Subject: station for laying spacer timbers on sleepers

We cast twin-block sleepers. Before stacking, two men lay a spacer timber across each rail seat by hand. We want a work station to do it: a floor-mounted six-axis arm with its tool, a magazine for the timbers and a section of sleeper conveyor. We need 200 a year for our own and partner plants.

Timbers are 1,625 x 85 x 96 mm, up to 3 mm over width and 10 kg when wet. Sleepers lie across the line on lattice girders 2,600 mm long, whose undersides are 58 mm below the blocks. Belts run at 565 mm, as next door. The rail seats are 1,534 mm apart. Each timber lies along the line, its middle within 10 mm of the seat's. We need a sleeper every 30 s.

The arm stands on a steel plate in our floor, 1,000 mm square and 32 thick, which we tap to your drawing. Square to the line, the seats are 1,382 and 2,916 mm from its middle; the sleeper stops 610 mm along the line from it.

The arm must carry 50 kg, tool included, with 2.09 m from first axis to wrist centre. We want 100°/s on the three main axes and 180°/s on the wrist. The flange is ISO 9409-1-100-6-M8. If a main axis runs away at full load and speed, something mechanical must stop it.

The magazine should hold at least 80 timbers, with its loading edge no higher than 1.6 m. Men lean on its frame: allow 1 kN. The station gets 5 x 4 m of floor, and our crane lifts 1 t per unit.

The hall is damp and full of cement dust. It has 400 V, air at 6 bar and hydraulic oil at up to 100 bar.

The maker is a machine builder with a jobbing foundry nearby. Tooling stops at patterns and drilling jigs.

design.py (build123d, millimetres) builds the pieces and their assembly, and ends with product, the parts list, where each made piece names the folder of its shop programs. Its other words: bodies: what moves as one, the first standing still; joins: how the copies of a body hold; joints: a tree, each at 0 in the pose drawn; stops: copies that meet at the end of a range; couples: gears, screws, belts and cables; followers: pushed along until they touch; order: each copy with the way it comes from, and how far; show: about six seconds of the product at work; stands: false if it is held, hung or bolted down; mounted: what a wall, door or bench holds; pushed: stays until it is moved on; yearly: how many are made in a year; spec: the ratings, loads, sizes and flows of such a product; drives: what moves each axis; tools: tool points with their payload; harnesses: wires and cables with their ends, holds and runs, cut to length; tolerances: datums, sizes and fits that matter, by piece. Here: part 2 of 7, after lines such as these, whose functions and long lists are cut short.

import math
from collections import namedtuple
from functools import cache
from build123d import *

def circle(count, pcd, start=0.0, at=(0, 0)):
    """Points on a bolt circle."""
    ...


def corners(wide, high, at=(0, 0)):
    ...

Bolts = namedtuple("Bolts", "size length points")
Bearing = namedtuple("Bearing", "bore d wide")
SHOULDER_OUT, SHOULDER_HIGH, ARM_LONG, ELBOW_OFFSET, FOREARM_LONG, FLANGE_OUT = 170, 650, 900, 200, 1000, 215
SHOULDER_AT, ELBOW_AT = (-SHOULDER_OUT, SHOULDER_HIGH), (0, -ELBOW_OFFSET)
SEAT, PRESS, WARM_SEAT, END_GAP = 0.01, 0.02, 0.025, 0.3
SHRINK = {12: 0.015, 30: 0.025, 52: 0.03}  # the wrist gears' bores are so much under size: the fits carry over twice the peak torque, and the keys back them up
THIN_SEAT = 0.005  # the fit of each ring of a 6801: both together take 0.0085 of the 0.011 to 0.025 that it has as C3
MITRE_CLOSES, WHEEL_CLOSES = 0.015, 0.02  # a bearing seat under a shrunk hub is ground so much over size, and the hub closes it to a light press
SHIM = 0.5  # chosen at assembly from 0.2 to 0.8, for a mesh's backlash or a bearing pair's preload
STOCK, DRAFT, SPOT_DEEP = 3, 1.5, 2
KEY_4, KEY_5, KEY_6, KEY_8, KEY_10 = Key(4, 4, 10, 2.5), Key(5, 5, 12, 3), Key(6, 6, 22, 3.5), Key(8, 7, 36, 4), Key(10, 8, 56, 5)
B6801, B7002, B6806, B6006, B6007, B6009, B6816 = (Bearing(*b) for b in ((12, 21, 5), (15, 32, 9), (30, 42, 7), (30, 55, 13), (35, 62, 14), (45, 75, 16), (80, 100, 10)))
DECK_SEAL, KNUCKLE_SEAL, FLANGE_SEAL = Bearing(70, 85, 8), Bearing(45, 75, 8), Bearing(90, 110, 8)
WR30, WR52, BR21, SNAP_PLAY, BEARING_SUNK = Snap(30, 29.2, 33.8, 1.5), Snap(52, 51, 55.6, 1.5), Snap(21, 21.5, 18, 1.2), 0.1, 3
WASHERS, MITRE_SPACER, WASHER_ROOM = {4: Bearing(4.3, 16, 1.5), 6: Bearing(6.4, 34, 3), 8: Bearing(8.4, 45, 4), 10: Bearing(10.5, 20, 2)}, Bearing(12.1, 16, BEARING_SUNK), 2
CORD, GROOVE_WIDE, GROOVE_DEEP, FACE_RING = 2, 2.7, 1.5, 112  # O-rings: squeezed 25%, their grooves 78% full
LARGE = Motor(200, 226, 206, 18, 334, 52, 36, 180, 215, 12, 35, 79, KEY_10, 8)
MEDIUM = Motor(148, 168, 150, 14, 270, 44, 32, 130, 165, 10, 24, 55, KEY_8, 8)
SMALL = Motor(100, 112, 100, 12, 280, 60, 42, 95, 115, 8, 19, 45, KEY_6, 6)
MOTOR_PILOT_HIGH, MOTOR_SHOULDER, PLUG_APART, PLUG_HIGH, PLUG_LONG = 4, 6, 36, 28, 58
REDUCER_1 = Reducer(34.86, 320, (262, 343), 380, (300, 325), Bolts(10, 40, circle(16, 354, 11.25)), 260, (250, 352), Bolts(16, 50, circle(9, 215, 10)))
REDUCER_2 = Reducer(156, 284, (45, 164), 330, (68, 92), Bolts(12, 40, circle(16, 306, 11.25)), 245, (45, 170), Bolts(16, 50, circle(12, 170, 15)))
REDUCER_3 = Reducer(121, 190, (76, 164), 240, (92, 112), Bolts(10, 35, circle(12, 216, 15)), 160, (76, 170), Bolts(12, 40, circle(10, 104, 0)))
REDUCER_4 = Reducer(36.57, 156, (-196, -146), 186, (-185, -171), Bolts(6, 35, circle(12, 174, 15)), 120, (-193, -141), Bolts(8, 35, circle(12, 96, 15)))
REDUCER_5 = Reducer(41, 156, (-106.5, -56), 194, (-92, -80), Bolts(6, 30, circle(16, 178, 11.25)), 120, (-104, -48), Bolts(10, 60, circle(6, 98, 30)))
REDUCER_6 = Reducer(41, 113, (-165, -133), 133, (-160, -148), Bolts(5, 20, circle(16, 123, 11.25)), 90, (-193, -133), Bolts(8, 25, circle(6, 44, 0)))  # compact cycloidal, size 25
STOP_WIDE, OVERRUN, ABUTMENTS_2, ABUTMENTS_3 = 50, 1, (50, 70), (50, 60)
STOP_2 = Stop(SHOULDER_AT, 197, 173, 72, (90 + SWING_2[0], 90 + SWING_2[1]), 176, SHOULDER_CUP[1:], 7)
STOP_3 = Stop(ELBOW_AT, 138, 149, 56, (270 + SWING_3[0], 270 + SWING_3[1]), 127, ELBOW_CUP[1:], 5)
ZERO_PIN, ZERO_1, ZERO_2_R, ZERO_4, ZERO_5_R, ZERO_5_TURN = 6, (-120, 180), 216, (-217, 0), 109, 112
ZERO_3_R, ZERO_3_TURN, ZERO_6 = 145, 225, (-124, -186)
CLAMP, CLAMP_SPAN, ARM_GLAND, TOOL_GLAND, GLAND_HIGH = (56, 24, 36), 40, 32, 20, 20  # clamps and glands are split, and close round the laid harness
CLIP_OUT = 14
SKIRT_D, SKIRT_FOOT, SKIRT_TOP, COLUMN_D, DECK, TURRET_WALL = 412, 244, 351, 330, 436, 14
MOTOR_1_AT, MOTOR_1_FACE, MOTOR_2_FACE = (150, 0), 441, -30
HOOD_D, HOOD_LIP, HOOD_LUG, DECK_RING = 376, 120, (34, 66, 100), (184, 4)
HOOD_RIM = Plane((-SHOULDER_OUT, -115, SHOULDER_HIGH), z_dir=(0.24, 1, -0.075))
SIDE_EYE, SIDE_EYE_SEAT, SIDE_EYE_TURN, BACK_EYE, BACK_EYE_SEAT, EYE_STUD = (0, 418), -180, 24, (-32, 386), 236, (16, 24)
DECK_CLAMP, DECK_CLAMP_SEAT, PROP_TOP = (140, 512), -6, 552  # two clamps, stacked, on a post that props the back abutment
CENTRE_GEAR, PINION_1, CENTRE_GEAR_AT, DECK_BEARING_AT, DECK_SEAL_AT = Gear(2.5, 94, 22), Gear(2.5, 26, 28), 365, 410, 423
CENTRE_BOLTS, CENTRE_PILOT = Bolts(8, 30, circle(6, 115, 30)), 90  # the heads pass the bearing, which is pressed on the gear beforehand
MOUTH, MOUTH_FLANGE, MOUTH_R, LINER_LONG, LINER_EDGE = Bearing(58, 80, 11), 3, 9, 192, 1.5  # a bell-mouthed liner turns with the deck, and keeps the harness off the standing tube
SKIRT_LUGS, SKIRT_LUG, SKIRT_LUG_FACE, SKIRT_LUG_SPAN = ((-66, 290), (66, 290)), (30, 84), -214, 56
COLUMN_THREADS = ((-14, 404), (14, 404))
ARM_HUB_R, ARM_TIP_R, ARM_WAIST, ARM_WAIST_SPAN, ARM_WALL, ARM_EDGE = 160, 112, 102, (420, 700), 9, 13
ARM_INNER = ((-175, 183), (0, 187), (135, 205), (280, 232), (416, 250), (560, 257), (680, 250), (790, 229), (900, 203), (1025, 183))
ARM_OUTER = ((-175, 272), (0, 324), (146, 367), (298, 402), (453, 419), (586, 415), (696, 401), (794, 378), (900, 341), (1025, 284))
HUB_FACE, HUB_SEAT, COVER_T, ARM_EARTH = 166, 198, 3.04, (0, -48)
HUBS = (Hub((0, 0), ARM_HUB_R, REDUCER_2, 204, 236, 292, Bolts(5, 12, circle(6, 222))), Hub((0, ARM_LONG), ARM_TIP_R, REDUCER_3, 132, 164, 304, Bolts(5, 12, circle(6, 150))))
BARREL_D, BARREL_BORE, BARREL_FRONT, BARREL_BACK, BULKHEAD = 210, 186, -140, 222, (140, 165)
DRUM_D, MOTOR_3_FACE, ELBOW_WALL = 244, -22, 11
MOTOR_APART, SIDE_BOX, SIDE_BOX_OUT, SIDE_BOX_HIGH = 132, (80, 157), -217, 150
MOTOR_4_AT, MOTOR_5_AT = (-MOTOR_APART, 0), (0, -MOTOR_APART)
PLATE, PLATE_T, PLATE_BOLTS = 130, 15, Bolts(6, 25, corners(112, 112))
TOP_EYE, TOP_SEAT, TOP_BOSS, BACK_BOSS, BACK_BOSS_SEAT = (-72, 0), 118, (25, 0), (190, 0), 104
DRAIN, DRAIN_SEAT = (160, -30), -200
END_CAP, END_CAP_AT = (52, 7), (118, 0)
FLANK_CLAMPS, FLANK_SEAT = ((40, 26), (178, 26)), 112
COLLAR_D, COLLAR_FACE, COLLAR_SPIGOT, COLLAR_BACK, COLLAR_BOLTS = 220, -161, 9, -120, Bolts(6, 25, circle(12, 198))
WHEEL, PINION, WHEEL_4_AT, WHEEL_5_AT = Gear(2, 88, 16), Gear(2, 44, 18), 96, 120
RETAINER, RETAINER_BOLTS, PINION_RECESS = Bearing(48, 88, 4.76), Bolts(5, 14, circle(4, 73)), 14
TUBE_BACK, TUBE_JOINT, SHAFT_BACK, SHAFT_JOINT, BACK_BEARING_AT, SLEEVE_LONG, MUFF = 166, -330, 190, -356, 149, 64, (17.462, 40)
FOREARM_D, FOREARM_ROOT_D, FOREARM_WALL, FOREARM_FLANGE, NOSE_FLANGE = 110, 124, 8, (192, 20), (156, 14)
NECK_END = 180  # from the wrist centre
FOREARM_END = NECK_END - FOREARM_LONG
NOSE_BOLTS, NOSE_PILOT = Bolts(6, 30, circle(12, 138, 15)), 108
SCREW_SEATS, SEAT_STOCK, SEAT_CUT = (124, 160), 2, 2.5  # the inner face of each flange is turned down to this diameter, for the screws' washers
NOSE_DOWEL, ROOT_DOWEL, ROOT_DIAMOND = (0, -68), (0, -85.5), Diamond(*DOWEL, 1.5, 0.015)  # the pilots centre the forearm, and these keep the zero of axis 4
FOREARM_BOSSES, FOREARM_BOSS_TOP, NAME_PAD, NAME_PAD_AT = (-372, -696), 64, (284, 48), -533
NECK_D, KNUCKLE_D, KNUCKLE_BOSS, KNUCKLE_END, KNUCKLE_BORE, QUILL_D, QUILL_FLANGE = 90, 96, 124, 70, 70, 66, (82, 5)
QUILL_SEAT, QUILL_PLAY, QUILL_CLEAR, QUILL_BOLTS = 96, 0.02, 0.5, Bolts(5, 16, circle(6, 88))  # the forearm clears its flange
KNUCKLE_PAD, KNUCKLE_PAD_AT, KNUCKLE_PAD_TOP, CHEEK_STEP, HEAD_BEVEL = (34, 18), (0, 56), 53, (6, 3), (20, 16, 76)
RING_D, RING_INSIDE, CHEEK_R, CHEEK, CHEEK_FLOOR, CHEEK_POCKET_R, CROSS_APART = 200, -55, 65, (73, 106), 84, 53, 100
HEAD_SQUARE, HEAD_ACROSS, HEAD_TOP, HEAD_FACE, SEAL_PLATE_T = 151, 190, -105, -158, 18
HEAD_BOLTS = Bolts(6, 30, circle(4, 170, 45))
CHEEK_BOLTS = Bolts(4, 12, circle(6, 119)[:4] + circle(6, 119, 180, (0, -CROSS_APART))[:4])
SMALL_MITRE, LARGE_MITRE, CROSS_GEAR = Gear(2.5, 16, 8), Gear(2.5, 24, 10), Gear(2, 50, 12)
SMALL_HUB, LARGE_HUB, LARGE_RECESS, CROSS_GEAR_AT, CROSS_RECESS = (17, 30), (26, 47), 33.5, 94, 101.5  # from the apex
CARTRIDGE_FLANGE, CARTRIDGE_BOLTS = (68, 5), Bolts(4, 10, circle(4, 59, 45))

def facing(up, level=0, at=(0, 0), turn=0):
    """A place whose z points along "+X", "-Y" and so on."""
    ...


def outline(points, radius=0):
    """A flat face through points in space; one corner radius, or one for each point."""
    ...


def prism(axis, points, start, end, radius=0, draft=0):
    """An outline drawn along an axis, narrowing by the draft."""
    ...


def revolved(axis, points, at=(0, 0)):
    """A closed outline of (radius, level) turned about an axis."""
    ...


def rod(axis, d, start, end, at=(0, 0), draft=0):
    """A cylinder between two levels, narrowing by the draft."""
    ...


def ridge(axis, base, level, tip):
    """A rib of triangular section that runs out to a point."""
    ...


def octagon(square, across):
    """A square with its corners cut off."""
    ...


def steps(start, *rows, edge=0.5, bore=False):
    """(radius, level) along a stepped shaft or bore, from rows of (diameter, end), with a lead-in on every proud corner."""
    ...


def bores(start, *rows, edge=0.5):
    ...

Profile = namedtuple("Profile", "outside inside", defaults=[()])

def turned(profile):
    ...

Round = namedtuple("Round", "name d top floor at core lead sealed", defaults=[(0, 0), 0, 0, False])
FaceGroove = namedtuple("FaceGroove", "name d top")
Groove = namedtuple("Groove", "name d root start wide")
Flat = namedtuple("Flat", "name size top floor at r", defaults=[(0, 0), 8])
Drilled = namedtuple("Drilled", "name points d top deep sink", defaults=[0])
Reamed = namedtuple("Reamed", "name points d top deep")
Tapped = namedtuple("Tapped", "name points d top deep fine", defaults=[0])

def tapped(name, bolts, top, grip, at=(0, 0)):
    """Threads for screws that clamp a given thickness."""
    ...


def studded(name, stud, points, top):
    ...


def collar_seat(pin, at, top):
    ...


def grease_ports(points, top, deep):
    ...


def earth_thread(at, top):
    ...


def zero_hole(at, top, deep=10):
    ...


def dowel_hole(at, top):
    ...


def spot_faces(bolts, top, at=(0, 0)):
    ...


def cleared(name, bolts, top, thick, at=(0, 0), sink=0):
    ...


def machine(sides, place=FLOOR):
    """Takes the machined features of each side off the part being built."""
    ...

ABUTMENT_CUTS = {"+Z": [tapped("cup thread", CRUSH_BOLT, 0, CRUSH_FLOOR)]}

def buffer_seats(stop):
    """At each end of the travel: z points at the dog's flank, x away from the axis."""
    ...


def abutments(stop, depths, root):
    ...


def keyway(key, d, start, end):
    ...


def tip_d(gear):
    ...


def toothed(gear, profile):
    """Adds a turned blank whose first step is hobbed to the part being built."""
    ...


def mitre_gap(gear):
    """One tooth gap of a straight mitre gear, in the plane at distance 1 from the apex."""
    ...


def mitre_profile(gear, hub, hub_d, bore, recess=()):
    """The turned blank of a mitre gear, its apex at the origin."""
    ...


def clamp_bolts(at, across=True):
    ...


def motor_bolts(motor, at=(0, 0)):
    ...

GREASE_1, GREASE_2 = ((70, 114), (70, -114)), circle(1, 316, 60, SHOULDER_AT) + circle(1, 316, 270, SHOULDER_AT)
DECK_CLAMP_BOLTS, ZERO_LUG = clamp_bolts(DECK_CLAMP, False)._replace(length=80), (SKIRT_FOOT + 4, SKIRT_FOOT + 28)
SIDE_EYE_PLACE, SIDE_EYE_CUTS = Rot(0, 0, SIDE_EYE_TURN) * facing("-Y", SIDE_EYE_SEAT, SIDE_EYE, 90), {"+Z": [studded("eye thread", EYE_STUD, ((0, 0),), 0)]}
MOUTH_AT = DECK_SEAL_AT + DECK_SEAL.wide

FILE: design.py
TURRET_CUTS = {
    "-Z": [Round("reducer 1 face", 384, REDUCER_1.flange[1] - STOCK, REDUCER_1.flange[1], core=310),
           Round("reducer 1 pilot", REDUCER_1.case_d, REDUCER_1.flange[1], REDUCER_1.case[1] + 2, core=314, lead=0.5, sealed=True),
           Round("floating seat of the centre gear's bearing", B6816.d + SEAT, DECK_BEARING_AT - 2, DECK_BEARING_AT + B6816.wide, core=74, lead=0.5),
           Round("bearing relief", 95, DECK_BEARING_AT + B6816.wide, DECK_BEARING_AT + B6816.wide + 2, core=74),
           Round("deck seal seat", DECK_SEAL.d, DECK_BEARING_AT + B6816.wide + 2, MOUTH_AT + MOUTH_FLANGE, core=74, lead=0.5),
           Round("liner bore", MOUTH.d, MOUTH_AT + MOUTH_FLANGE, DECK + DECK_RING[1] + 0.5, core=74),
           tapped("reducer 1 threads", REDUCER_1.case_bolts, REDUCER_1.flange[1], 25), zero_hole(ZERO_1, ZERO_LUG[0], ZERO_LUG[1] - ZERO_LUG[0] + 1)],
    "+Z": [Flat("motor 1 face", (216, 216), MOTOR_1_FACE + STOCK, MOTOR_1_FACE, (MOTOR_1_AT[0] + 2, 0), 31.5),
           Round("motor 1 pilot", LARGE.pilot, MOTOR_1_FACE, MOTOR_1_FACE - 6, MOTOR_1_AT, 100, 0.5, True),
           tapped("motor 1 threads", motor_bolts(LARGE, MOTOR_1_AT), MOTOR_1_FACE, LARGE.flange_t - 2),
           grease_ports(GREASE_1, DECK, 19)],
    "+Y": [Round("reducer 2 face", 344, REDUCER_2.flange[0] + STOCK, REDUCER_2.flange[0], SHOULDER_AT, 274),
           Round("reducer 2 pilot", REDUCER_2.case_d, REDUCER_2.flange[0], 37, SHOULDER_AT, 278, 0.5, True),
           tapped("reducer 2 threads", REDUCER_2.case_bolts, REDUCER_2.flange[0], 24, SHOULDER_AT),
           zero_hole((-SHOULDER_OUT, SHOULDER_HIGH + ZERO_2_R), HOOD_LUG[2], HOOD_LUG[2] - HOOD_LUG[1] + 1)],
    "-Y": [Round("motor 2 face", 292, MOTOR_2_FACE - STOCK, MOTOR_2_FACE, SHOULDER_AT, 104),
           Round("motor 2 pilot", LARGE.pilot, MOTOR_2_FACE, MOTOR_2_FACE + 6, SHOULDER_AT, 108, 0.5, True),
           tapped("motor 2 threads", motor_bolts(LARGE, SHOULDER_AT), MOTOR_2_FACE, LARGE.flange_t),
           grease_ports(GREASE_2, MOTOR_2_FACE - STOCK, 25), Tapped("accessory threads", COLUMN_THREADS, 5, -COLUMN_D / 2, 9),
           Tapped("lug threads", tuple(at for lug in SKIRT_LUGS for at in circle(2, SKIRT_LUG_SPAN, 90, lug)), 8, SKIRT_LUG_FACE, 14)],
    "+X": [studded("eye thread", EYE_STUD, (BACK_EYE,), BACK_EYE_SEAT), tapped("clamp threads", DECK_CLAMP_BOLTS, DECK_CLAMP_SEAT, 2 * CLAMP[2])]}


@cache
def turret_skin():
    skirt, column, hood = SKIRT_D / 2, COLUMN_D / 2, HOOD_D / 2
    with BuildPart() as top:  # the hood, and the cheek that runs down from its rim
        add(revolved("Y", [(0, -175), (hood - 2, -175), (hood + 1.5, 0), (hood - 1, HOOD_LIP), (0, HOOD_LIP)], SHOULDER_AT))
        face = REDUCER_2.flange[0] + STOCK
        add(prism("Z", ((-400, face), (-SHOULDER_OUT, face), (-20, HOOD_LIP + 8), (-400, HOOD_LIP + 8)), 400, 900), mode=Mode.SUBTRACT)
        sweep_down = prism("Y", ((-110, DECK - 10), (84, DECK - 10), (84, 452), (22, 486), (10, 660), (-110, 660)), -170, -90, (0, 0, 12, 80, 0, 0))
        add(revolved("Z", [(column - TURRET_WALL, DECK - 20), (column, DECK - 20), (column, 700), (column - TURRET_WALL, 700)]) & sweep_down)
        split(bisect_by=HOOD_RIM)
    with BuildPart() as skin:
        with BuildSketch(Plane.XZ):
            Polygon((0, SKIRT_FOOT), (skirt, SKIRT_FOOT), (skirt, SKIRT_TOP), (190, SKIRT_TOP + 2), (187, 362), (178, 363), (175, 371), (column, 373), (column, DECK), (0, DECK), align=None)
            fillet(vertices().filter_by_position(Axis.X, 1, skirt).filter_by_position(Axis.Y, SKIRT_TOP, DECK), 3)
        revolve(axis=Axis.Z)
        add(top.part)
        buttress = ((345, -176, -116, 96), (420, -214, -120, 78), (510, -282, -108, 62))  # height, front, near side, far side
        add(Solid.make_loft([outline([(-90, a, z), (-90, b, z), (front + 2, b, z), (front - 1, 0, z), (front + 2, a, z)], (12, 12, 48, 200, 48)).outer_wire() for z, front, a, b in buttress]))
        add(prism("Z", corners(LARGE.flange + 2, LARGE.flange + 4, MOTOR_1_AT), MOTOR_1_FACE - 18, MOTOR_1_FACE + STOCK, 25))
        add(revolved("Z", [(0, 338), (52, 338), (66, 352), (68, 412), (80, 425), (0, 425)], MOTOR_1_AT))
        add(SIDE_EYE_PLACE * prism("Z", corners(64, 34), -32, 0, 10, DRAFT))
        add(prism("X", corners(34, 70, BACK_EYE), 180, BACK_EYE_SEAT, 10, DRAFT))
        add([prism("Y", corners(*SKIRT_LUG, at), -188, SKIRT_LUG_FACE, 13, 6) for at in SKIRT_LUGS])
        add(Rot(0, 0, -19) * rod("X", 26, skirt - 6, skirt + 6, (0, 264), 10))
        add(rod("Z", 30, *ZERO_LUG, ZERO_1))
        add(prism("Y", corners(HOOD_LUG[0], 56, (-SHOULDER_OUT, SHOULDER_HIGH + ZERO_2_R - 11)), *HOOD_LUG[1:], (16, 16, 0, 0)))
        add(rod("Z", DECK_RING[0], DECK - 2, DECK + DECK_RING[1], draft=20))
        motor_way = prism("Z", corners(LARGE.flange + 10, LARGE.flange + 28, MOTOR_1_AT), DECK, SHOULDER_HIGH + hood)
        add([block - motor_way for block in abutments(STOP_2, ABUTMENTS_2, 0)])
        add(prism("Y", ((DECK_CLAMP_SEAT, DECK - 4), (DECK_CLAMP_SEAT, PROP_TOP), (DECK_CLAMP_SEAT - 16, PROP_TOP), (DECK_CLAMP_SEAT - 34, DECK - 4)),
                  *[DECK_CLAMP[0] + side * (CLAMP[1] / 2 + 2) for side in (-1, 1)]))
    return skin.part


@cache
def turret_rooms():
    """Gear room of axis 1, motor recess, gear room of axis 2, and the windows."""
    inner, seat, room = HOOD_D / 2 - TURRET_WALL, REDUCER_1.flange[1] - STOCK, COLUMN_D / 2 - TURRET_WALL
    with BuildPart() as first:
        add(revolved("Z", [(0, SKIRT_FOOT - 10), (196, SKIRT_FOOT - 10), (194, seat), (157, seat), (157, 345), (room, 352), (room - 8, 404), (134, 421), (68, 421),
                           (62, DECK_BEARING_AT - 2), (38, DECK_BEARING_AT - 2), (38, DECK + 10), (0, DECK + 10)]))
        add(rod("Z", 100, 356, MOTOR_1_FACE + 10, MOTOR_1_AT))
        add(rod("Z", 30, 344, 357, MOTOR_1_AT))
        add([rod("Z", 28, DECK, 407, at) for at in motor_bolts(LARGE, MOTOR_1_AT).points], mode=Mode.SUBTRACT)  # bosses keep the threads blind
    recess = rod("Y", 2 * inner + 6, -180, MOTOR_2_FACE - STOCK, SHOULDER_AT, 1.2)
    face = REDUCER_2.flange[0] + STOCK
    second = revolved("Y", [(0, -40), (54, -40), (54, -12), (inner - 8, -12), (inner, -4), (inner, 30), (inner - 8, 38), (139, 38), (139, face), (inner, face), (inner + 1, 135), (0, 135)], SHOULDER_AT)
    second -= [rod("Y", 28, MOTOR_2_FACE, 2, at) for at in motor_bolts(LARGE, SHOULDER_AT).points]
    window = prism("Y", ((-26, DECK + 2), (42, DECK + 2), (42, 464), (6, 490), (-26, 490)), -175, -136, 7)
    pocket = prism("Y", ((-150, 392), (-150, 446), (-200, 446)), -135, -76, 9)
    hollow = prism("Y", ((-172, 375), (-104, 375), (-104, 470), (-150, 461), (-190, 461), (-232, 469), (-199, 420)), -62, 130, 5)
    return first.part, recess, second, window, pocket, hollow - rod("Z", COLUMN_D + 1, SKIRT_TOP, DECK + 1) - abutments(STOP_2, ABUTMENTS_2, 30)[1]


def make_turret():
    with BuildPart() as turret:
        add(turret_skin())
        for room in turret_rooms():
            add(room, mode=Mode.SUBTRACT)
        machine(TURRET_CUTS)
        machine(SIDE_EYE_CUTS, SIDE_EYE_PLACE)
        for seat in buffer_seats(STOP_2):
            machine(ABUTMENT_CUTS, seat)
    return turret.part


# ---------------------------------------------------------------- lower arm

ARM_BOSSES, ARM_BOSS_FACE, HUB_MARK, HUB_MARK_TURN = ((-16, 296), (16, 296)), 222, (30, 28, 6), 12
DOG_2_FACE, DOG_3_FACE = (stop.level - STOP_WIDE / 2 for stop in (STOP_2, STOP_3))
DOG_3_WEB = HUB_FACE + 8
ARM_CUTS = {
    "-Y": [*[cut for hub in HUBS for cut in (
        Round("hub face", 2 * hub.r - 10, HUB_FACE - STOCK, HUB_FACE, hub.at, hub.reducer.carrier_d - 10),
        Round("carrier seat", hub.reducer.carrier_d, HUB_FACE, hub.reducer.carrier[1], hub.at, 76, 1),
        cleared("carrier screw holes", hub.reducer.carrier_bolts, hub.reducer.carrier[1], 30, hub.at))],
        Tapped("dress pack threads", ARM_BOSSES, 6, ARM_BOSS_FACE, 11), Tapped("gauge thread", ((0, STOP_2.r + 42),), 6, DOG_2_FACE, 11),
        zero_hole((0, ZERO_2_R), DOG_2_FACE, 14), zero_hole((0, ARM_LONG - ZERO_3_R), DOG_3_FACE, 14)],
    "+Y": [*[cut for hub in HUBS for cut in (
        Round("cover ledge", hub.cover_d + 2, hub.ledge + STOCK, hub.ledge, hub.at, hub.mouth - 4),
        spot_faces(hub.reducer.carrier_bolts, HUB_SEAT, hub.at),
        tapped("cover threads", hub.bolts, hub.ledge, COVER_T, hub.at))],
        earth_thread(ARM_EARTH, HUB_SEAT)]}


def arm_side(inset):
    """The arm as seen along its axes: two hubs, a taper and a waist."""
    def tangent(r, gap):
        turn = math.atan2(gap, ARM_WAIST) - math.copysign(math.acos(r / math.hypot(gap, ARM_WAIST)), gap)
        return (r - inset) * math.cos(turn), (r - inset) * math.sin(turn)

    (low_x, low_z), (top_x, top_z) = tangent(ARM_HUB_R, ARM_WAIST_SPAN[0]), tangent(ARM_TIP_R, ARM_WAIST_SPAN[1] - ARM_LONG)
    with BuildSketch(Plane.XZ) as side:
        with BuildLine():
            for hand in (1, -1):
                FilletPolyline((hand * low_x, low_z), *[(hand * (ARM_WAIST - inset), z) for z in ARM_WAIST_SPAN], (hand * top_x, ARM_LONG + top_z), radius=1200)
            ThreePointArc((low_x, low_z), (0, inset - ARM_HUB_R), (-low_x, low_z))
            ThreePointArc((top_x, ARM_LONG + top_z), (0, ARM_LONG + ARM_TIP_R - inset), (-top_x, ARM_LONG + top_z))
        make_face()
    return Solid.extrude(side.sketch.face(), (0, 500, 0))


def arm_bow(x):
    """The arm as seen from the front, at a distance x from the parting. Both faces are crowned for draft."""
    crown = (math.hypot(x, 10) - 10) * math.tan(math.radians(2))
    inner, outer = [Vector(x, y + crown, z) for z, y in ARM_INNER], [Vector(x, y - crown, z) for z, y in ARM_OUTER]
    return Wire([Edge.make_spline(inner), Edge.make_line(inner[-1], outer[-1]), Edge.make_spline(outer[::-1]), Edge.make_line(outer[0], inner[0])])


@cache
def arm_skin():
    with BuildPart() as skin:
        add(Solid.make_loft([arm_bow(x) for x in range(-168, 169, 14)]))
        add(arm_side(0), mode=Mode.INTERSECT)
        fillet([e for f in skin.faces().filter_by(GeomType.BSPLINE) for e in f.edges()], ARM_EDGE)
        for hub in HUBS:
            boss, top = hub.cover_d / 2 + 9, hub.ledge + STOCK
            add(revolved("Y", [(0, HUB_FACE - STOCK), (hub.r - 7, HUB_FACE - STOCK), (hub.r - 4, 174), (hub.r - 4, 250), (boss, 250), (boss, top), (0, top)], hub.at))
        flank = ((STOP_2.dog / 2, STOP_2.r - 30), (STOP_2.dog / 2, STOP_2.r + 27), (12, STOP_2.r + 56))
        add(prism("Y", [*flank, *[(-x, z) for x, z in flank[::-1]]], 235, DOG_2_FACE, (5, 12, 12, 12, 12, 5)))  # stop dog of axis 2
        add(prism("Y", corners(STOP_3.dog, STOP_WIDE, (0, ARM_LONG - STOP_3.r)), 250, DOG_3_FACE, 4))  # stop dog of axis 3
        add(prism("Y", corners(STOP_3.dog, STOP_WIDE, (0, ARM_LONG - ARM_TIP_R)), 250, DOG_3_WEB, 4))  # a web ties it to the hub
        add(Rot(0, -HUB_MARK_TURN, 0) * prism("X", corners(*HUB_MARK[:2], (HUB_FACE + 10 + HUB_MARK[0] / 2, 0)), ARM_HUB_R - 6, ARM_HUB_R + HUB_MARK[2], 5, 15))
        add([rod("Y", 22, 242, ARM_BOSS_FACE, at, 8) for at in ARM_BOSSES])
        add(ridge("Z", ((-16, 240), (16, 240), (0, ARM_BOSS_FACE + 2)), ARM_BOSSES[0][1], (0, 248, 392)))  # a rib runs out from the bosses
    return skin.part

@cache
def arm_room():
    with BuildPart() as room:
        bow = [(y + ARM_WALL + 3, z) for z, y in ARM_INNER] + [(y - ARM_WALL - 3, z) for z, y in ARM_OUTER[::-1]]
        add(prism("X", bow, -170, 170, (0, *[500] * (len(ARM_INNER) - 2), 0) * 2))
        add(arm_side(ARM_WALL), mode=Mode.INTERSECT)
        for hub in HUBS:
            r, top, seat = hub.cover_d / 2 + 3, hub.ledge + STOCK, hub.reducer.carrier_d / 2 - STOCK
            add([revolved("Y", [(0, hub.ledge - 16), (r + 5, hub.ledge - 16), (r + 32, top + 100), (0, top + 100)], hub.at), rod("Y", 2 * hub.r, 180, HUB_SEAT + 1, hub.at)], mode=Mode.SUBTRACT)
            add(revolved("Y", [(0, 150), (seat, 150), (seat, HUB_FACE + 1), (39, HUB_FACE + 1), (38, HUB_FACE + 11), (30, HUB_FACE + 11), (30, HUB_SEAT), (hub.mouth / 2, HUB_SEAT),
                               (hub.mouth / 2, top), (r, top), (r + 22, top + 100), (0, top + 100)], hub.at))
    return room.part


def make_lower_arm():
    with BuildPart() as arm:
        add(arm_skin())
        add(arm_room(), mode=Mode.SUBTRACT)
        machine(ARM_CUTS)
    return arm.part


# ---------------------------------------------------------------- elbow housing

POINTER_BOLTS, POINTER_SEAT, POINTER = Bolts(5, 14, ((-126, 10), (-126, -10))), -114, (112, 42, 6.35)
POINTER_DOWELS, POINTER_DOWEL = circle(2, 12, 0, (POINTER_BOLTS.points[0][0], 0)), (4, 12)  # reamed through both pieces, once the pointer is set to the zero of axis 4 and screwed tight
HUB_SCREWS, HUB_SCREW_SEAT = Bolts(4, 16, ((-14.5, 181), (-14.5, 218))), 6  # of the coupling
KEY_PORT = HUB_SCREWS.points[0][::-1]
RETAINER_SEAT = BACK_BEARING_AT + B6006.wide
GREASE_3, DRUM_CLIPS = circle(2, 184, 0, ELBOW_AT), ((62, -288), (-62, -288))
PLATE_SEATS = (((0, 0), BARREL_BACK), (MOTOR_5_AT, BARREL_BACK), (MOTOR_4_AT, SIDE_BOX[1]))
ELBOW_CUTS = {
    "+Y": [Round("reducer 3 face", DRUM_D + 4, REDUCER_3.flange[0] + STOCK, REDUCER_3.flange[0], ELBOW_AT, 180),
           Round("reducer 3 pilot", REDUCER_3.case_d, REDUCER_3.flange[0], 65, ELBOW_AT, 184, 0.5, True),
           tapped("reducer 3 threads", REDUCER_3.case_bolts, REDUCER_3.flange[0], 20, ELBOW_AT),
           zero_hole(circle(1, 2 * ZERO_3_R, ZERO_3_TURN, ELBOW_AT)[0], REDUCER_3.flange[0] + STOCK, 31),
           *[tapped("clamp threads", clamp_bolts(at, False), FLANK_SEAT, CLAMP[2]) for at in FLANK_CLAMPS]],
    "-Y": [Flat("motor 3 face", (158, 158), MOTOR_3_FACE - STOCK, MOTOR_3_FACE, ELBOW_AT),
           Round("motor 3 pilot", MEDIUM.pilot, MOTOR_3_FACE, MOTOR_3_FACE + 6, ELBOW_AT, 104, 0.5, True),
           tapped("motor 3 threads", motor_bolts(MEDIUM, ELBOW_AT), MOTOR_3_FACE, MEDIUM.flange_t),
           Round("end cap seat", END_CAP[0], SIDE_BOX_OUT, SIDE_BOX_OUT + 16, END_CAP_AT, 0, 0.5),
           grease_ports(GREASE_3, MOTOR_3_FACE - STOCK, 23),
           Tapped("clip threads", DRUM_CLIPS, 5, MOTOR_3_FACE - STOCK, 11),
           tapped("pointer threads", POINTER_BOLTS, POINTER_SEAT, POINTER[2]), Reamed("dowel holes", POINTER_DOWELS, POINTER_DOWEL[0], POINTER_SEAT, POINTER_DOWEL[1] / 2)],
    "-X": [Round("collar face", BARREL_D + 30, BARREL_FRONT - STOCK, BARREL_FRONT, core=176),
           Round("collar pilot", BARREL_BORE, BARREL_FRONT, BARREL_FRONT + 13, core=180, lead=1),
           tapped("collar threads", COLLAR_BOLTS, BARREL_FRONT, 14)],
    "+X": [Flat("back face", (172, 312), BARREL_BACK + STOCK, BARREL_BACK, (12, -54)),
           Flat("side box face", (162, 190), SIDE_BOX[1] + STOCK, SIDE_BOX[1], (-147, 0)),
           *[Round("plate pilot", SMALL.pilot, face, face - 19, at, SMALL.pilot - 2 * STOCK, 0.5, True) for at, face in PLATE_SEATS],
           Round("retainer seat", RETAINER.d + 2, BULKHEAD[1], RETAINER_SEAT, core=49),
           Round("tube bearing seat", B6006.d - WARM_SEAT, RETAINER_SEAT, BACK_BEARING_AT, core=49, lead=0.5),
           *[tapped("plate threads", PLATE_BOLTS, face, PLATE_T, at) for at, face in PLATE_SEATS],
           tapped("retainer threads", RETAINER_BOLTS, RETAINER_SEAT, RETAINER.wide),
           Drilled("clamping holes", circle(8, 73, 22.5), 8.5, BULKHEAD[1], 27)],
    "+Z": [Tapped("eye thread", (TOP_EYE,), EYE_STUD[0], TOP_SEAT, 30), Tapped("dress pack threads", circle(2, 2 * CLIP_OUT, 90, TOP_BOSS), 5, TOP_SEAT, 12),
           grease_ports((TOP_BOSS,), TOP_SEAT, 28), grease_ports((KEY_PORT,), BACK_BOSS_SEAT, 30)._replace(name="port for the coupling's key")],
    "-Z": [grease_ports((DRAIN,), DRAIN_SEAT, 13)]}


def keel(inset):
    """The web from the barrel down to the drum."""
    side = prism("Y", ((inset - 134, -30), (inset - 118, -ELBOW_OFFSET), (118 - inset, -ELBOW_OFFSET), (112 - inset, -30)), -120, 120)
    front = prism("X", ((inset - 96, -30), (inset - 88, -56), (inset - 21, -118), (inset - 21, -210), (90 - inset, -210), (90 - inset, -30)), -150, 150, (0, 40, 40, 0, 0, 0))
    return side & front


@cache
def elbow_skin():
    r, back, half = BARREL_D / 2, BARREL_BACK + STOCK, PLATE / 2
    with BuildPart() as barrel:
        add(revolved("X", [(0, BARREL_FRONT - STOCK), (r, BARREL_FRONT - STOCK), (r, BULKHEAD[0] + 6), (r - 14, back), (0, back)]))
        add(prism("X", corners(100, 300, (-half - 50, 0)), SIDE_BOX[1] + STOCK, back), mode=Mode.SUBTRACT)
    with BuildPart() as side_box:
        add(prism("X", corners(-SIDE_BOX_OUT - 40, SIDE_BOX_HIGH, (SIDE_BOX_OUT / 2 - 20, 0)), SIDE_BOX[0], SIDE_BOX[1] + STOCK, 10))
        fillet(side_box.edges().group_by(Axis.X)[0], 8)
    with BuildPart() as lobe:
        add(prism("X", corners(PLATE, 160, (0, -MOTOR_APART + 12)), 106, back, 12))
        fillet(lobe.edges().group_by(Axis.X)[0], 10)
    with BuildPart() as skin:
        add([barrel.part, side_box.part, lobe.part])
        near, far = MOTOR_3_FACE - STOCK, REDUCER_3.flange[0] + STOCK
        add(revolved("Y", [(0, near), (DRUM_D / 2 - 5, near), (DRUM_D / 2, near + 5), (DRUM_D / 2 + 1, 0), (DRUM_D / 2 - 1, far), (0, far)], ELBOW_AT))
        add(keel(0))
        add(prism("Z", corners(100, 44, TOP_EYE), 90, TOP_SEAT, 12, 8))
        add(prism("Z", corners(34, 58, TOP_BOSS), 90, TOP_SEAT, 12, 8))
        add(prism("Z", corners(48, 60, BACK_BOSS), 80, BACK_BOSS_SEAT, 11, 12))
        add(prism("Y", corners(26, 44, (POINTER_BOLTS.points[0][0] + 1, 0)), -95, POINTER_SEAT, 6, 3))
        add([prism("Y", corners(CLAMP[1] + 6, CLAMP[0] + 8, at), 66, FLANK_SEAT, 8, 3) for at in FLANK_CLAMPS])
        add([block - rod("X", COLLAR_D + 30, BARREL_FRONT - STOCK, 2 * BARREL_FRONT) for block in abutments(STOP_3, ABUTMENTS_3, 40)])
        add(facing("+Y", far, ELBOW_AT, -ZERO_3_TURN) * prism("Z", corners(50, 26, (ZERO_3_R - 12, 0)), -30, 0, 12))
        for at, seat, tips in ((TOP_BOSS, TOP_SEAT, (-30, 120)), (BACK_BOSS, BACK_BOSS_SEAT + 4, (110,))):  # ribs that run out from the bosses
            add([ridge("X", ((-20, seat - 20), (20, seat - 20), (0, seat - 4)), at[0] + math.copysign(14, tip - at[0]), (tip, 0, r - 0.5)) for tip in tips])
        add([ridge("X", ((8 - r, z - 12), (8 - r, z + 12), (POINTER_SEAT + 1, z)), POINTER_BOLTS.points[0][0] + 10, (-20, 2 - r, z)) for _, z in POINTER_BOLTS.points])
    return skin.part


@cache
def elbow_rooms():
    """The wrist drives' gear room, and the gear room of axis 3."""
    r, core = BARREL_BORE / 2, SMALL.pilot - 2 * STOCK
    with BuildPart() as wrist:
        add(revolved("X", [(0, BARREL_FRONT - 15), (r - STOCK, BARREL_FRONT - 15), (r - STOCK, BARREL_FRONT + 10), (r + 0.5, BARREL_FRONT + 12), (r + 0.5, BULKHEAD[0] - 2), (r - 2, BULKHEAD[0]),
                           (24.5, BULKHEAD[0]), (24.5, BULKHEAD[1] + 1), (0, BULKHEAD[1] + 1)]))
        add(rod("X", 164, BULKHEAD[1], BARREL_BACK - 18, draft=4) & prism("X", corners(140, 160, (17, 10)), 150, 220))
        add(prism("X", corners(150, SIDE_BOX_HIGH - 2 * ELBOW_WALL, (SIDE_BOX_OUT + 90, 0)), SIDE_BOX[0] + ELBOW_WALL, SIDE_BOX[1] - 18, 12))
        add(prism("X", corners(PLATE - 2 * ELBOW_WALL, 128, (0, 7 - MOTOR_APART)), WHEEL_5_AT - 4, BARREL_BACK - 18, 16))
        add([rod("X", core, face - 20, face + 15, at) for at, face in PLATE_SEATS])
    with BuildPart() as drum:
        add(keel(ELBOW_WALL + 4) & prism("Y", corners(204, 200, (-10, -110)), -80, 64))
        add(revolved("Y", [(0, -40), (52, -40), (52, -6), (103, -6), (106, -3), (106, 54), (92, 66), (92, 110), (0, 110)], ELBOW_AT))
        add([rod("X", BARREL_D - 2, -150, 150), *[rod("Y", 24, MOTOR_3_FACE, 6, at) for at in motor_bolts(MEDIUM, ELBOW_AT).points]], mode=Mode.SUBTRACT)
    return wrist.part, drum.part


def make_elbow_housing():
    with BuildPart() as elbow:
        add(elbow_skin())
        for room in elbow_rooms():
            add(room, mode=Mode.SUBTRACT)
        machine(ELBOW_CUTS)
        for seat in buffer_seats(STOP_3):
            machine(ABUTMENT_CUTS, seat)
    return elbow.part


# ---------------------------------------------------------------- forearm

FOREARM_BACK, MID_BEARING_AT, ZERO_4_SEAT = REDUCER_4.flange[0], TUBE_JOINT - B6009.wide / 2, 2 - FOREARM_FLANGE[0] / 2
FOREARM_SHOULDERS = (FOREARM_END + NOSE_FLANGE[1], FOREARM_BACK - FOREARM_FLANGE[1])
FOREARM_TURNED = {
    "+X": [Round("back face", FOREARM_FLANGE[0] + 4, FOREARM_BACK + STOCK, FOREARM_BACK, core=146),
           Round("reducer 4 pilot", REDUCER_4.case_d, FOREARM_BACK, REDUCER_4.case[0] - 1, core=104, lead=1),
           Round("floating bearing seat", B6009.d + SEAT, MID_BEARING_AT + B6009.wide + 2, MID_BEARING_AT - 1, core=69, lead=1),
           Groove("washers' seat", FOREARM_FLANGE[0] + 2, SCREW_SEATS[1], FOREARM_SHOULDERS[1] - SEAT_CUT, SEAT_CUT)],
    "-X": [Round("front face", NOSE_FLANGE[0] + 4, FOREARM_END - STOCK, FOREARM_END, core=70),
           Round("wrist pilot", NOSE_PILOT, FOREARM_END, FOREARM_END + QUILL_FLANGE[1] + QUILL_CLEAR, core=72, lead=1),
           Groove("washers' seat", NOSE_FLANGE[0] + 2, SCREW_SEATS[0], FOREARM_SHOULDERS[0], SEAT_CUT)]}
FOREARM_CUTS = {
    "+X": [cleared("reducer screw holes", REDUCER_4.case_bolts, FOREARM_BACK, FOREARM_FLANGE[1]), dowel_hole(ROOT_DOWEL, FOREARM_BACK), collar_seat(ROOT_DIAMOND, ROOT_DOWEL, FOREARM_BACK)],
    "-X": [cleared("wrist screw holes", NOSE_BOLTS, FOREARM_END, NOSE_FLANGE[1]), dowel_hole(NOSE_DOWEL, FOREARM_END)],
    "-Y": [zero_hole(ZERO_4, ZERO_4_SEAT)],
    "+Z": [Tapped("dress pack threads", tuple(p for x in FOREARM_BOSSES for p in circle(2, 2 * CLIP_OUT, 90, (x, 0))), 5, FOREARM_BOSS_TOP, 11)]}


@cache
def forearm_skin():
    front, back, tube, root = FOREARM_SHOULDERS[0] + SEAT_STOCK, FOREARM_SHOULDERS[1] - SEAT_STOCK, FOREARM_D / 2, FOREARM_ROOT_D / 2
    with BuildPart() as skin:
        with BuildSketch():
            Polygon((FOREARM_END - STOCK, 0), (FOREARM_BACK + STOCK, 0), (FOREARM_BACK + STOCK, FOREARM_FLANGE[0] / 2), (back, FOREARM_FLANGE[0] / 2), (back, 79),
                    (back - 16, root + 2), (back - 190, tube), (front, tube), (front, NOSE_FLANGE[0] / 2), (FOREARM_END - STOCK, NOSE_FLANGE[0] / 2), align=None)
            fillet(vertices().filter_by_position(Axis.Y, tube, root + 2), 6)
        revolve(axis=Axis.X)
        pad, field = (prism("Y", corners(NAME_PAD[0] - 2 * rim, NAME_PAD[1] - 2 * rim, (NAME_PAD_AT, 0)), -root, root, 12 - rim) for rim in (0, 5))
        add((pad & rod("X", FOREARM_D + 5, front, back)) - (field - rod("X", FOREARM_D + 3, front, back)))
        add([prism("Z", corners(28, 50, (x, 0)), 44, FOREARM_BOSS_TOP, 12, 8) for x in FOREARM_BOSSES])
        add([Rot(turn, 0, 0) * ridge("X", ((root - 8, -28), (root - 8, 28), (root + 16, 0)), back + 2, (back - 186, tube - 1, 0)) for turn in range(0, 360, 90)])  # ribs into the flanges
        add([Rot(turn, 0, 0) * ridge("X", ((tube - 8, -24), (tube - 8, 24), (tube + 11, 0)), front - 2, (front + 130, tube - 0.5, 0)) for turn in (0, 180)])
        add(prism("Y", corners(30, 20, (ZERO_4[0] + 4, 0)), -tube, ZERO_4_SEAT, 8, 2))
    return skin.part


@cache
def forearm_room():
    inner, seat, pilot = FOREARM_D / 2 - FOREARM_WALL, MID_BEARING_AT + B6009.wide + 2, REDUCER_4.case_d / 2 - STOCK
    return revolved("X", [(0, FOREARM_END - 15), (36, FOREARM_END - 15), (36, FOREARM_END + 14), (inner, FOREARM_END + 26), (inner, MID_BEARING_AT - 18), (34.5, MID_BEARING_AT - 5), (34.5, seat),
                          (inner - 3, seat), (inner + 3, seat + 6), (53, REDUCER_4.case[0] + 2), (pilot, REDUCER_4.case[0] + 2), (pilot, FOREARM_BACK + 15), (0, FOREARM_BACK + 15)])


def make_forearm():
    with BuildPart() as forearm:
        add(forearm_skin())
        add(forearm_room(), mode=Mode.SUBTRACT)
        machine(FOREARM_TURNED)
        machine(FOREARM_CUTS)
    return forearm.part


# ---------------------------------------------------------------- wrist housing and fork

KNUCKLE_FACE, KNUCKLE_BEARING_AT = REDUCER_5.carrier[1], KNUCKLE_END - KNUCKLE_SEAL.wide - B6009.wide
NECK_PORT, NECK_BOSS_TOP = (74, 0), 52
HOUSING_CUTS = {
    "-Y": [Round("reducer 5 face", KNUCKLE_BOSS + 6, KNUCKLE_FACE - STOCK, KNUCKLE_FACE, core=60),
           Round("reducer 5 pilot", KNUCKLE_BORE, KNUCKLE_FACE, KNUCKLE_FACE + 12, core=64, lead=0.5),
           FaceGroove("O-ring groove", FACE_RING, KNUCKLE_FACE),
           tapped("reducer 5 threads", REDUCER_5.carrier_bolts, KNUCKLE_FACE, 44), zero_hole((ZERO_5_R, 0), -NECK_BOSS_TOP)],
    "+Y": [Round("bearing face", KNUCKLE_D + 4, KNUCKLE_END + STOCK, KNUCKLE_END, core=64),
           Round("bearing and seal seat", B6009.d - WARM_SEAT, KNUCKLE_END, KNUCKLE_BEARING_AT, core=69, lead=0.5)],
    "+X": [Round("flange face", NOSE_FLANGE[0] + 4, NECK_END + STOCK, NECK_END, core=56),
           Round("quill bore", QUILL_D, NECK_END, NECK_END - QUILL_SEAT, core=60, lead=0.5, sealed=True),
           Tapped("flange threads", NOSE_BOLTS.points, NOSE_BOLTS.size, NECK_END, 23), tapped("quill threads", QUILL_BOLTS, NECK_END, QUILL_FLANGE[1]), dowel_hole(NOSE_DOWEL, NECK_END)],
    "+Z": [grease_ports((NECK_PORT,), NECK_BOSS_TOP, 22), Tapped("dress pack threads", circle(2, 18, 0, KNUCKLE_PAD_AT), 4, KNUCKLE_PAD_TOP, 7)],
    "-Z": [grease_ports((NECK_PORT,), -NECK_BOSS_TOP, 22)]}


@cache
def housing_skin():
    knuckle, neck, flange = KNUCKLE_D / 2, NECK_D / 2, NOSE_FLANGE[0] / 2
    with BuildPart() as skin:
        add(revolved("Y", [(0, KNUCKLE_FACE - STOCK), (KNUCKLE_BOSS / 2, KNUCKLE_FACE - STOCK), (KNUCKLE_BOSS / 2, -27), (knuckle, -14), (knuckle, KNUCKLE_END + STOCK), (0, KNUCKLE_END + STOCK)]))
        add(revolved("X", [(0, 0), (neck, 0), (neck, 132), (neck + 6, 150), (flange - 14, 160), (flange - 2, 161), (flange, 164), (flange, NECK_END + STOCK), (0, NECK_END + STOCK)]))
        add([rod("Z", 30, side * 36, side * NECK_BOSS_TOP, NECK_PORT, 10) for side in (1, -1)])
        add(rod("Y", 20, -36, -NECK_BOSS_TOP, (ZERO_5_R, 0), 10))
        add(prism("Z", corners(*KNUCKLE_PAD, KNUCKLE_PAD_AT), 42, KNUCKLE_PAD_TOP, 7, 5))
        add(ridge("Y", ((-18, knuckle - 6), (18, knuckle - 6), (0, KNUCKLE_BOSS / 2 - 2)), -28, (0, 44, knuckle - 0.5)))  # a rib runs out from the boss
        add([Rot(turn, 0, 0) * ridge("X", ((neck - 6, -18), (neck - 6, 18), (neck + 20, 0)), 162, (86, neck - 0.5, 0)) for turn in (0, 90, 180, 270)])  # ribs into the flange
    return skin.part


@cache
def housing_room():
    with BuildPart() as room:
        add(revolved("Y", [(0, -60), (32, -60), (32, -39), (36, -37), (36, 38), (34.5, 41), (34.5, 85), (0, 85)]))
        add(revolved("X", [(0, 0), (34.5, 0), (34.5, NECK_END - QUILL_SEAT), (30, NECK_END - QUILL_SEAT + 4), (30, NECK_END + 15), (0, NECK_END + 15)]))
    return room.part


def make_wrist_housing():
    with BuildPart() as housing:
        add(housing_skin())
        add(housing_room(), mode=Mode.SUBTRACT)
        machine(HOUSING_CUTS)
    return housing.part


CROSS_SHAFTS, RING_FACE = ((0, 0), (0, -CROSS_APART)), REDUCER_5.flange[1]
FORK_PLUG = (0, -128)
FORK_PORTS = ((-CHEEK_R, (96, -CROSS_APART / 2), 18), (-HEAD_SQUARE / 2, (-17, -119), 14))  # grease goes in at the cross gears and out behind the mitres
FORK_CUTS = {
    "-Y": [Round("reducer 5 face", RING_D + 4, RING_FACE - STOCK, RING_FACE, core=146),
           Round("reducer 5 pilot", REDUCER_5.case_d, RING_FACE, RING_INSIDE + 1, core=150, lead=0.5),
           tapped("reducer 5 threads", REDUCER_5.case_bolts, RING_FACE, 20),
           Tapped("dress pack threads", corners(36, 22, FORK_PLUG), 5, RING_FACE - 4, 11), zero_hole(circle(1, 2 * ZERO_5_R, ZERO_5_TURN)[0], RING_FACE + 6, 18)],
    "+Y": [Flat("cover face", (2 * CHEEK_R + 6, 2 * CHEEK_R + CROSS_APART + 6), CHEEK[1] + STOCK, CHEEK[1], (0, -CROSS_APART / 2)),
           *[Round("gear pocket", 2 * CHEEK_POCKET_R, CHEEK[1], CHEEK_FLOOR + STOCK + 2, at, 2 * (CHEEK_POCKET_R - STOCK)) for at in CROSS_SHAFTS],
           *[Round("cartridge seat", CARTRIDGE_FLANGE[0] + 4, CHEEK_FLOOR + STOCK, CHEEK_FLOOR, at, 36) for at in CROSS_SHAFTS],
           Round("upper cartridge bore", B6009.bore, CHEEK_FLOOR, CHEEK[0] - 1, CROSS_SHAFTS[0], 39, 0.5, True),
           Round("lower cartridge bore", B6009.bore, CHEEK_FLOOR, 52, CROSS_SHAFTS[1], 39, 0.5),
           *[tapped("cartridge threads", CARTRIDGE_BOLTS, CHEEK_FLOOR, CARTRIDGE_FLANGE[1], at) for at in CROSS_SHAFTS],
           Tapped("cover threads", CHEEK_BOLTS.points, CHEEK_BOLTS.size, CHEEK[1], 9)],
    "-Z": [Round("head face", 232, HEAD_FACE - STOCK, HEAD_FACE, core=100),
           Round("reducer 6 seat", REDUCER_6.flange_d, HEAD_FACE, REDUCER_6.flange[1], core=104, lead=0.5),
           Round("reducer 6 pilot", REDUCER_6.case_d, REDUCER_6.flange[1], REDUCER_6.case[1] + 1, core=104, lead=1),
           tapped("reducer 6 threads", REDUCER_6.case_bolts, REDUCER_6.flange[1], 12),
           tapped("seal plate threads", HEAD_BOLTS, HEAD_FACE, SEAL_PLATE_T)],
    "-X": [Drilled("grease way", (FORK_PORTS[1][1],), 6, FORK_PORTS[1][0], 62), *[grease_ports((at,), top, deep) for top, at, deep in FORK_PORTS],
           zero_hole((0, ZERO_6[0]), -HEAD_SQUARE / 2)]}


def cheek(radius, start, end):
    return prism("Y", corners(2 * radius, 2 * radius + CROSS_APART, (0, -CROSS_APART / 2)), start, end, radius - 0.01)


@cache
def fork_skin():
    with BuildPart() as skin:
        add(prism("Z", octagon(HEAD_SQUARE, HEAD_ACROSS), HEAD_FACE - STOCK, HEAD_TOP, 8))
        chamfer(skin.edges().group_by(Axis.Z)[-1], 6)
        edge, (wide, high, long) = HEAD_SQUARE / 2, HEAD_BEVEL
        add(prism("Y", ((edge - wide, HEAD_TOP), (edge, HEAD_TOP), (edge, HEAD_TOP - high)), -long / 2, long / 2), mode=Mode.SUBTRACT)
        add(rod("Y", RING_D, RING_FACE - STOCK, RING_INSIDE))
        add(prism("Y", ((88, -44), (-88, -44), (-52, -124), (52, -124)), RING_FACE + 1, RING_INSIDE - 1))
        add([cheek(CHEEK_R - k * CHEEK_STEP[0], CHEEK[0] + (2 - k) * CHEEK_STEP[1], CHEEK[1] + STOCK) for k in range(3)])
        add(rod("Y", 68, -40, CHEEK[0] + 2, CROSS_SHAFTS[1]))
        add(prism("Y", corners(100, 44, (0, -130)), CHEEK[0], CHEEK[0] + 8, 8) & cheek(CHEEK_R, CHEEK[0], CHEEK[1]))  # the steps run out in the cheek's root
        add(prism("Y", corners(60, 44, FORK_PLUG), -70, RING_FACE - 4, 8, 4))
        add(Rot(0, 90 - ZERO_5_TURN, 0) * prism("Y", corners(24, 36, (0, RING_D / 2)), RING_FACE + 6, RING_INSIDE - 2, 10))  # zero mark of axis 5
        split(bisect_by=Plane.XY.offset(HEAD_FACE - STOCK))
    return skin.part


@cache
def fork_rooms():
    """The ring's eye, and the gear rooms of axis 6."""
    with BuildPart() as gears:
        add(cheek(CHEEK_POCKET_R - STOCK, CHEEK_FLOOR + STOCK, CHEEK[1] + 15))
        add(rod("Y", 39, CHEEK[0] - 5, CHEEK[1]))
        add(revolved("Y", [(0, -28), (20, -28), (24, -24), (24, 52), (19.5, 56), (19.5, CHEEK[1]), (0, CHEEK[1])], CROSS_SHAFTS[1]))
        add(revolved("Z", [(0, HEAD_FACE - 15), (52, HEAD_FACE - 15), (52, -130), (26, -128), (26, -CROSS_APART - 4), (0, -CROSS_APART - 4)]))
    return rod("Y", REDUCER_5.case_d - 2 * STOCK, RING_FACE - 15, RING_INSIDE + 5), gears.part


def make_tilt_fork():
    with BuildPart() as fork:
        add(fork_skin())
        for room in fork_rooms():
            add(room, mode=Mode.SUBTRACT)
        machine(FORK_CUTS)
    return fork.part


# ---------------------------------------------------------------- gears

CENTRE_TOP, DECK_BEARING_TOP = CENTRE_GEAR_AT + CENTRE_GEAR.wide, DECK_BEARING_AT + B6816.wide
CENTRE_PROFILE = Profile(steps(CENTRE_GEAR_AT, (tip_d(CENTRE_GEAR), CENTRE_TOP), (85, DECK_BEARING_AT), (B6816.bore + SEAT, DECK_BEARING_TOP)),
                         bores(CENTRE_GEAR_AT, (CENTRE_PILOT, CENTRE_GEAR_AT + 6), (73, DECK_BEARING_TOP)))
CENTRE_CUTS = {"+Z": [cleared("screw holes", CENTRE_BOLTS, CENTRE_TOP, CENTRE_GEAR.wide)]}

Spur = namedtuple("Spur", "gear profile key bore keyed")


def washer_room(size, floor):
    return [(WASHERS[size].d + WASHER_ROOM, floor)]


def spur(gear, hub, bore, key, recess=()):
    """A keyed spur gear with its teeth from z = 0; hub and recess: rows of (diameter, end)."""
    rows = [(tip_d(gear), gear.wide), *hub]
    return Spur(gear, Profile(steps(0, *rows, edge=0.3), bores(0, *recess, (bore, rows[-1][1]))), key, bore, (0, rows[-1][1]))


SMALL_BORE, LARGE_BORE, WHEEL_BORE = (d - under for d, under in SHRINK.items())

CROSS_GEAR_END = CROSS_GEAR_AT + CROSS_GEAR.wide
PINION_4_AT, PINION_5_AT = WHEEL_4_AT - 1, WHEEL_5_AT - 1
MOTOR_4_FACE, MOTOR_5_FACE, CARRIER_NOSE = SIDE_BOX[1] + PLATE_T, BARREL_BACK + PLATE_T, 147
PINION_5_LONG = MOTOR_5_FACE - MOTOR_SHOULDER - PINION_5_AT
SPURS = {"pinion 1": spur(PINION_1, [(52, LARGE.shaft_long - MOTOR_SHOULDER + 1)], LARGE.shaft + 0.02, KEY_10),
         "pinion 4": spur(PINION, [(42, MOTOR_4_FACE - MOTOR_SHOULDER - PINION_4_AT)], SMALL.shaft + 0.02, KEY_6, washer_room(6, PINION_RECESS)),
         "pinion 5": spur(PINION, [(42, CARRIER_NOSE - PINION_5_AT), (B6007.bore + SEAT, CARRIER_NOSE - PINION_5_AT + B6007.wide + 1), (33, PINION_5_LONG)],
                          SMALL.shaft + 0.02, KEY_6, washer_room(6, PINION_RECESS)),
         "wheel 4": spur(WHEEL, [], WHEEL_BORE, KEY_5),
         "wheel 5": spur(WHEEL, [(42, BACK_BEARING_AT - WHEEL_5_AT)], LARGE_BORE, KEY_5),
         "cross gear": spur(CROSS_GEAR, [(22, CROSS_GEAR_END - CHEEK_FLOOR - CARTRIDGE_FLANGE[1])], SMALL_BORE, KEY_4, washer_room(4, CROSS_GEAR_END - CROSS_RECESS))}


def spur_gear(name):
    sizes = SPURS[name]
    with BuildPart() as gear:
        toothed(sizes.gear, sizes.profile)
        add(keyway(sizes.key, sizes.bore, *sizes.keyed), mode=Mode.SUBTRACT)
    return gear.part


def make_centre_gear():
    with BuildPart() as gear:
        toothed(CENTRE_GEAR, CENTRE_PROFILE)
        machine(CENTRE_CUTS)
    return gear.part


def make_pinion_1():
    return spur_gear("pinion 1")


def make_pinion_4():
    return spur_gear("pinion 4")


def make_pinion_5():
    return spur_gear("pinion 5")


def make_wheel_4():
    return spur_gear("wheel 4")


def make_wheel_5():
    return spur_gear("wheel 5")


def make_cross_gear():
    return spur_gear("cross gear")


SMALL_SHIMMED, LARGE_SHIMMED = ((front, back - SHIM) for front, back in (SMALL_HUB, LARGE_HUB))
MITRES = {"small": Spur(SMALL_MITRE, mitre_profile(SMALL_MITRE, SMALL_SHIMMED, 20, SMALL_BORE), KEY_4, SMALL_BORE, SMALL_SHIMMED),
          "large": Spur(LARGE_MITRE, mitre_profile(LARGE_MITRE, LARGE_SHIMMED, 42, LARGE_BORE, washer_room(6, LARGE_RECESS)), KEY_5, LARGE_BORE, LARGE_SHIMMED)}


def mitre_gear(name):
    sizes = MITRES[name]
    toe, heel = ([Vector(x, y, 1) * z for x, y in mitre_gap(sizes.gear)] for z in (sizes.profile.outside[0][1] - 1, sizes.profile.outside[2][1] - 0.5))
    half = len(toe) // 2
    gap = Solid.make_loft([Wire([Edge.make_spline(p[:half - 1]), *Wire.make_polygon(p[half - 2:half + 2], close=False).edges(), Edge.make_spline(p[half + 1:]), Edge.make_line(p[-1], p[0])])
                           for p in (toe, heel)], ruled=True)
    with BuildPart() as gear:
        add(turned(sizes.profile))
        with PolarLocations(0, sizes.gear.teeth, 180 / sizes.gear.teeth):
            add(gap, mode=Mode.SUBTRACT)
        add(keyway(sizes.key, sizes.bore, *sizes.keyed), mode=Mode.SUBTRACT)
    return gear.part


def make_small_mitre():
    return mitre_gear("small")


def make_large_mitre():
    return mitre_gear("large")


# ---------------------------------------------------------------- turned pieces, with z at the level that it has in the link

Lathe = namedtuple("Lathe", "profile cuts grooves spline", defaults=[{}, (), None])
TUBE_SEAT, SHAFT_SEAT, INNER_SEAT = B6006.bore + SEAT, B6801.bore + THIN_SEAT, BEARING_SUNK + B6801.wide
BACK_BORE, FRONT_BORE, ROLL_BEARING_BORE = B6801.d - THIN_SEAT, B6801.d + MITRE_CLOSES, B6806.d + WHEEL_CLOSES
TUBE_FRONT, SHAFT_FRONT = SMALL_HUB[1] - FOREARM_LONG, SMALL_HUB[0] + END_GAP - FOREARM_LONG
WHEEL_SPACER = Bearing(30.1, 35, 1)
ROLL_BACK, CARTRIDGE_END = WHEEL_5_AT - WHEEL_SPACER.wide, CHEEK_FLOOR + CARTRIDGE_FLANGE[1]
ROLL_BEARING_AT, CROSS_ENDS = ROLL_BACK - B6806.wide, (SMALL_HUB[0] + END_GAP, CROSS_RECESS - END_GAP)
GUARD_FOOT, GUARD_PILOT, QUILL_END, DOME_SEAT = REDUCER_1.carrier[0], 74, NECK_END + QUILL_FLANGE[1], REDUCER_5.flange[0]
QUILL_BEARINGS, CROSS_BEARINGS = (LARGE_HUB[1], QUILL_END - B6006.wide), (SMALL_HUB[1], CARTRIDGE_END - B7002.wide)
ONE = ((0, 0),)
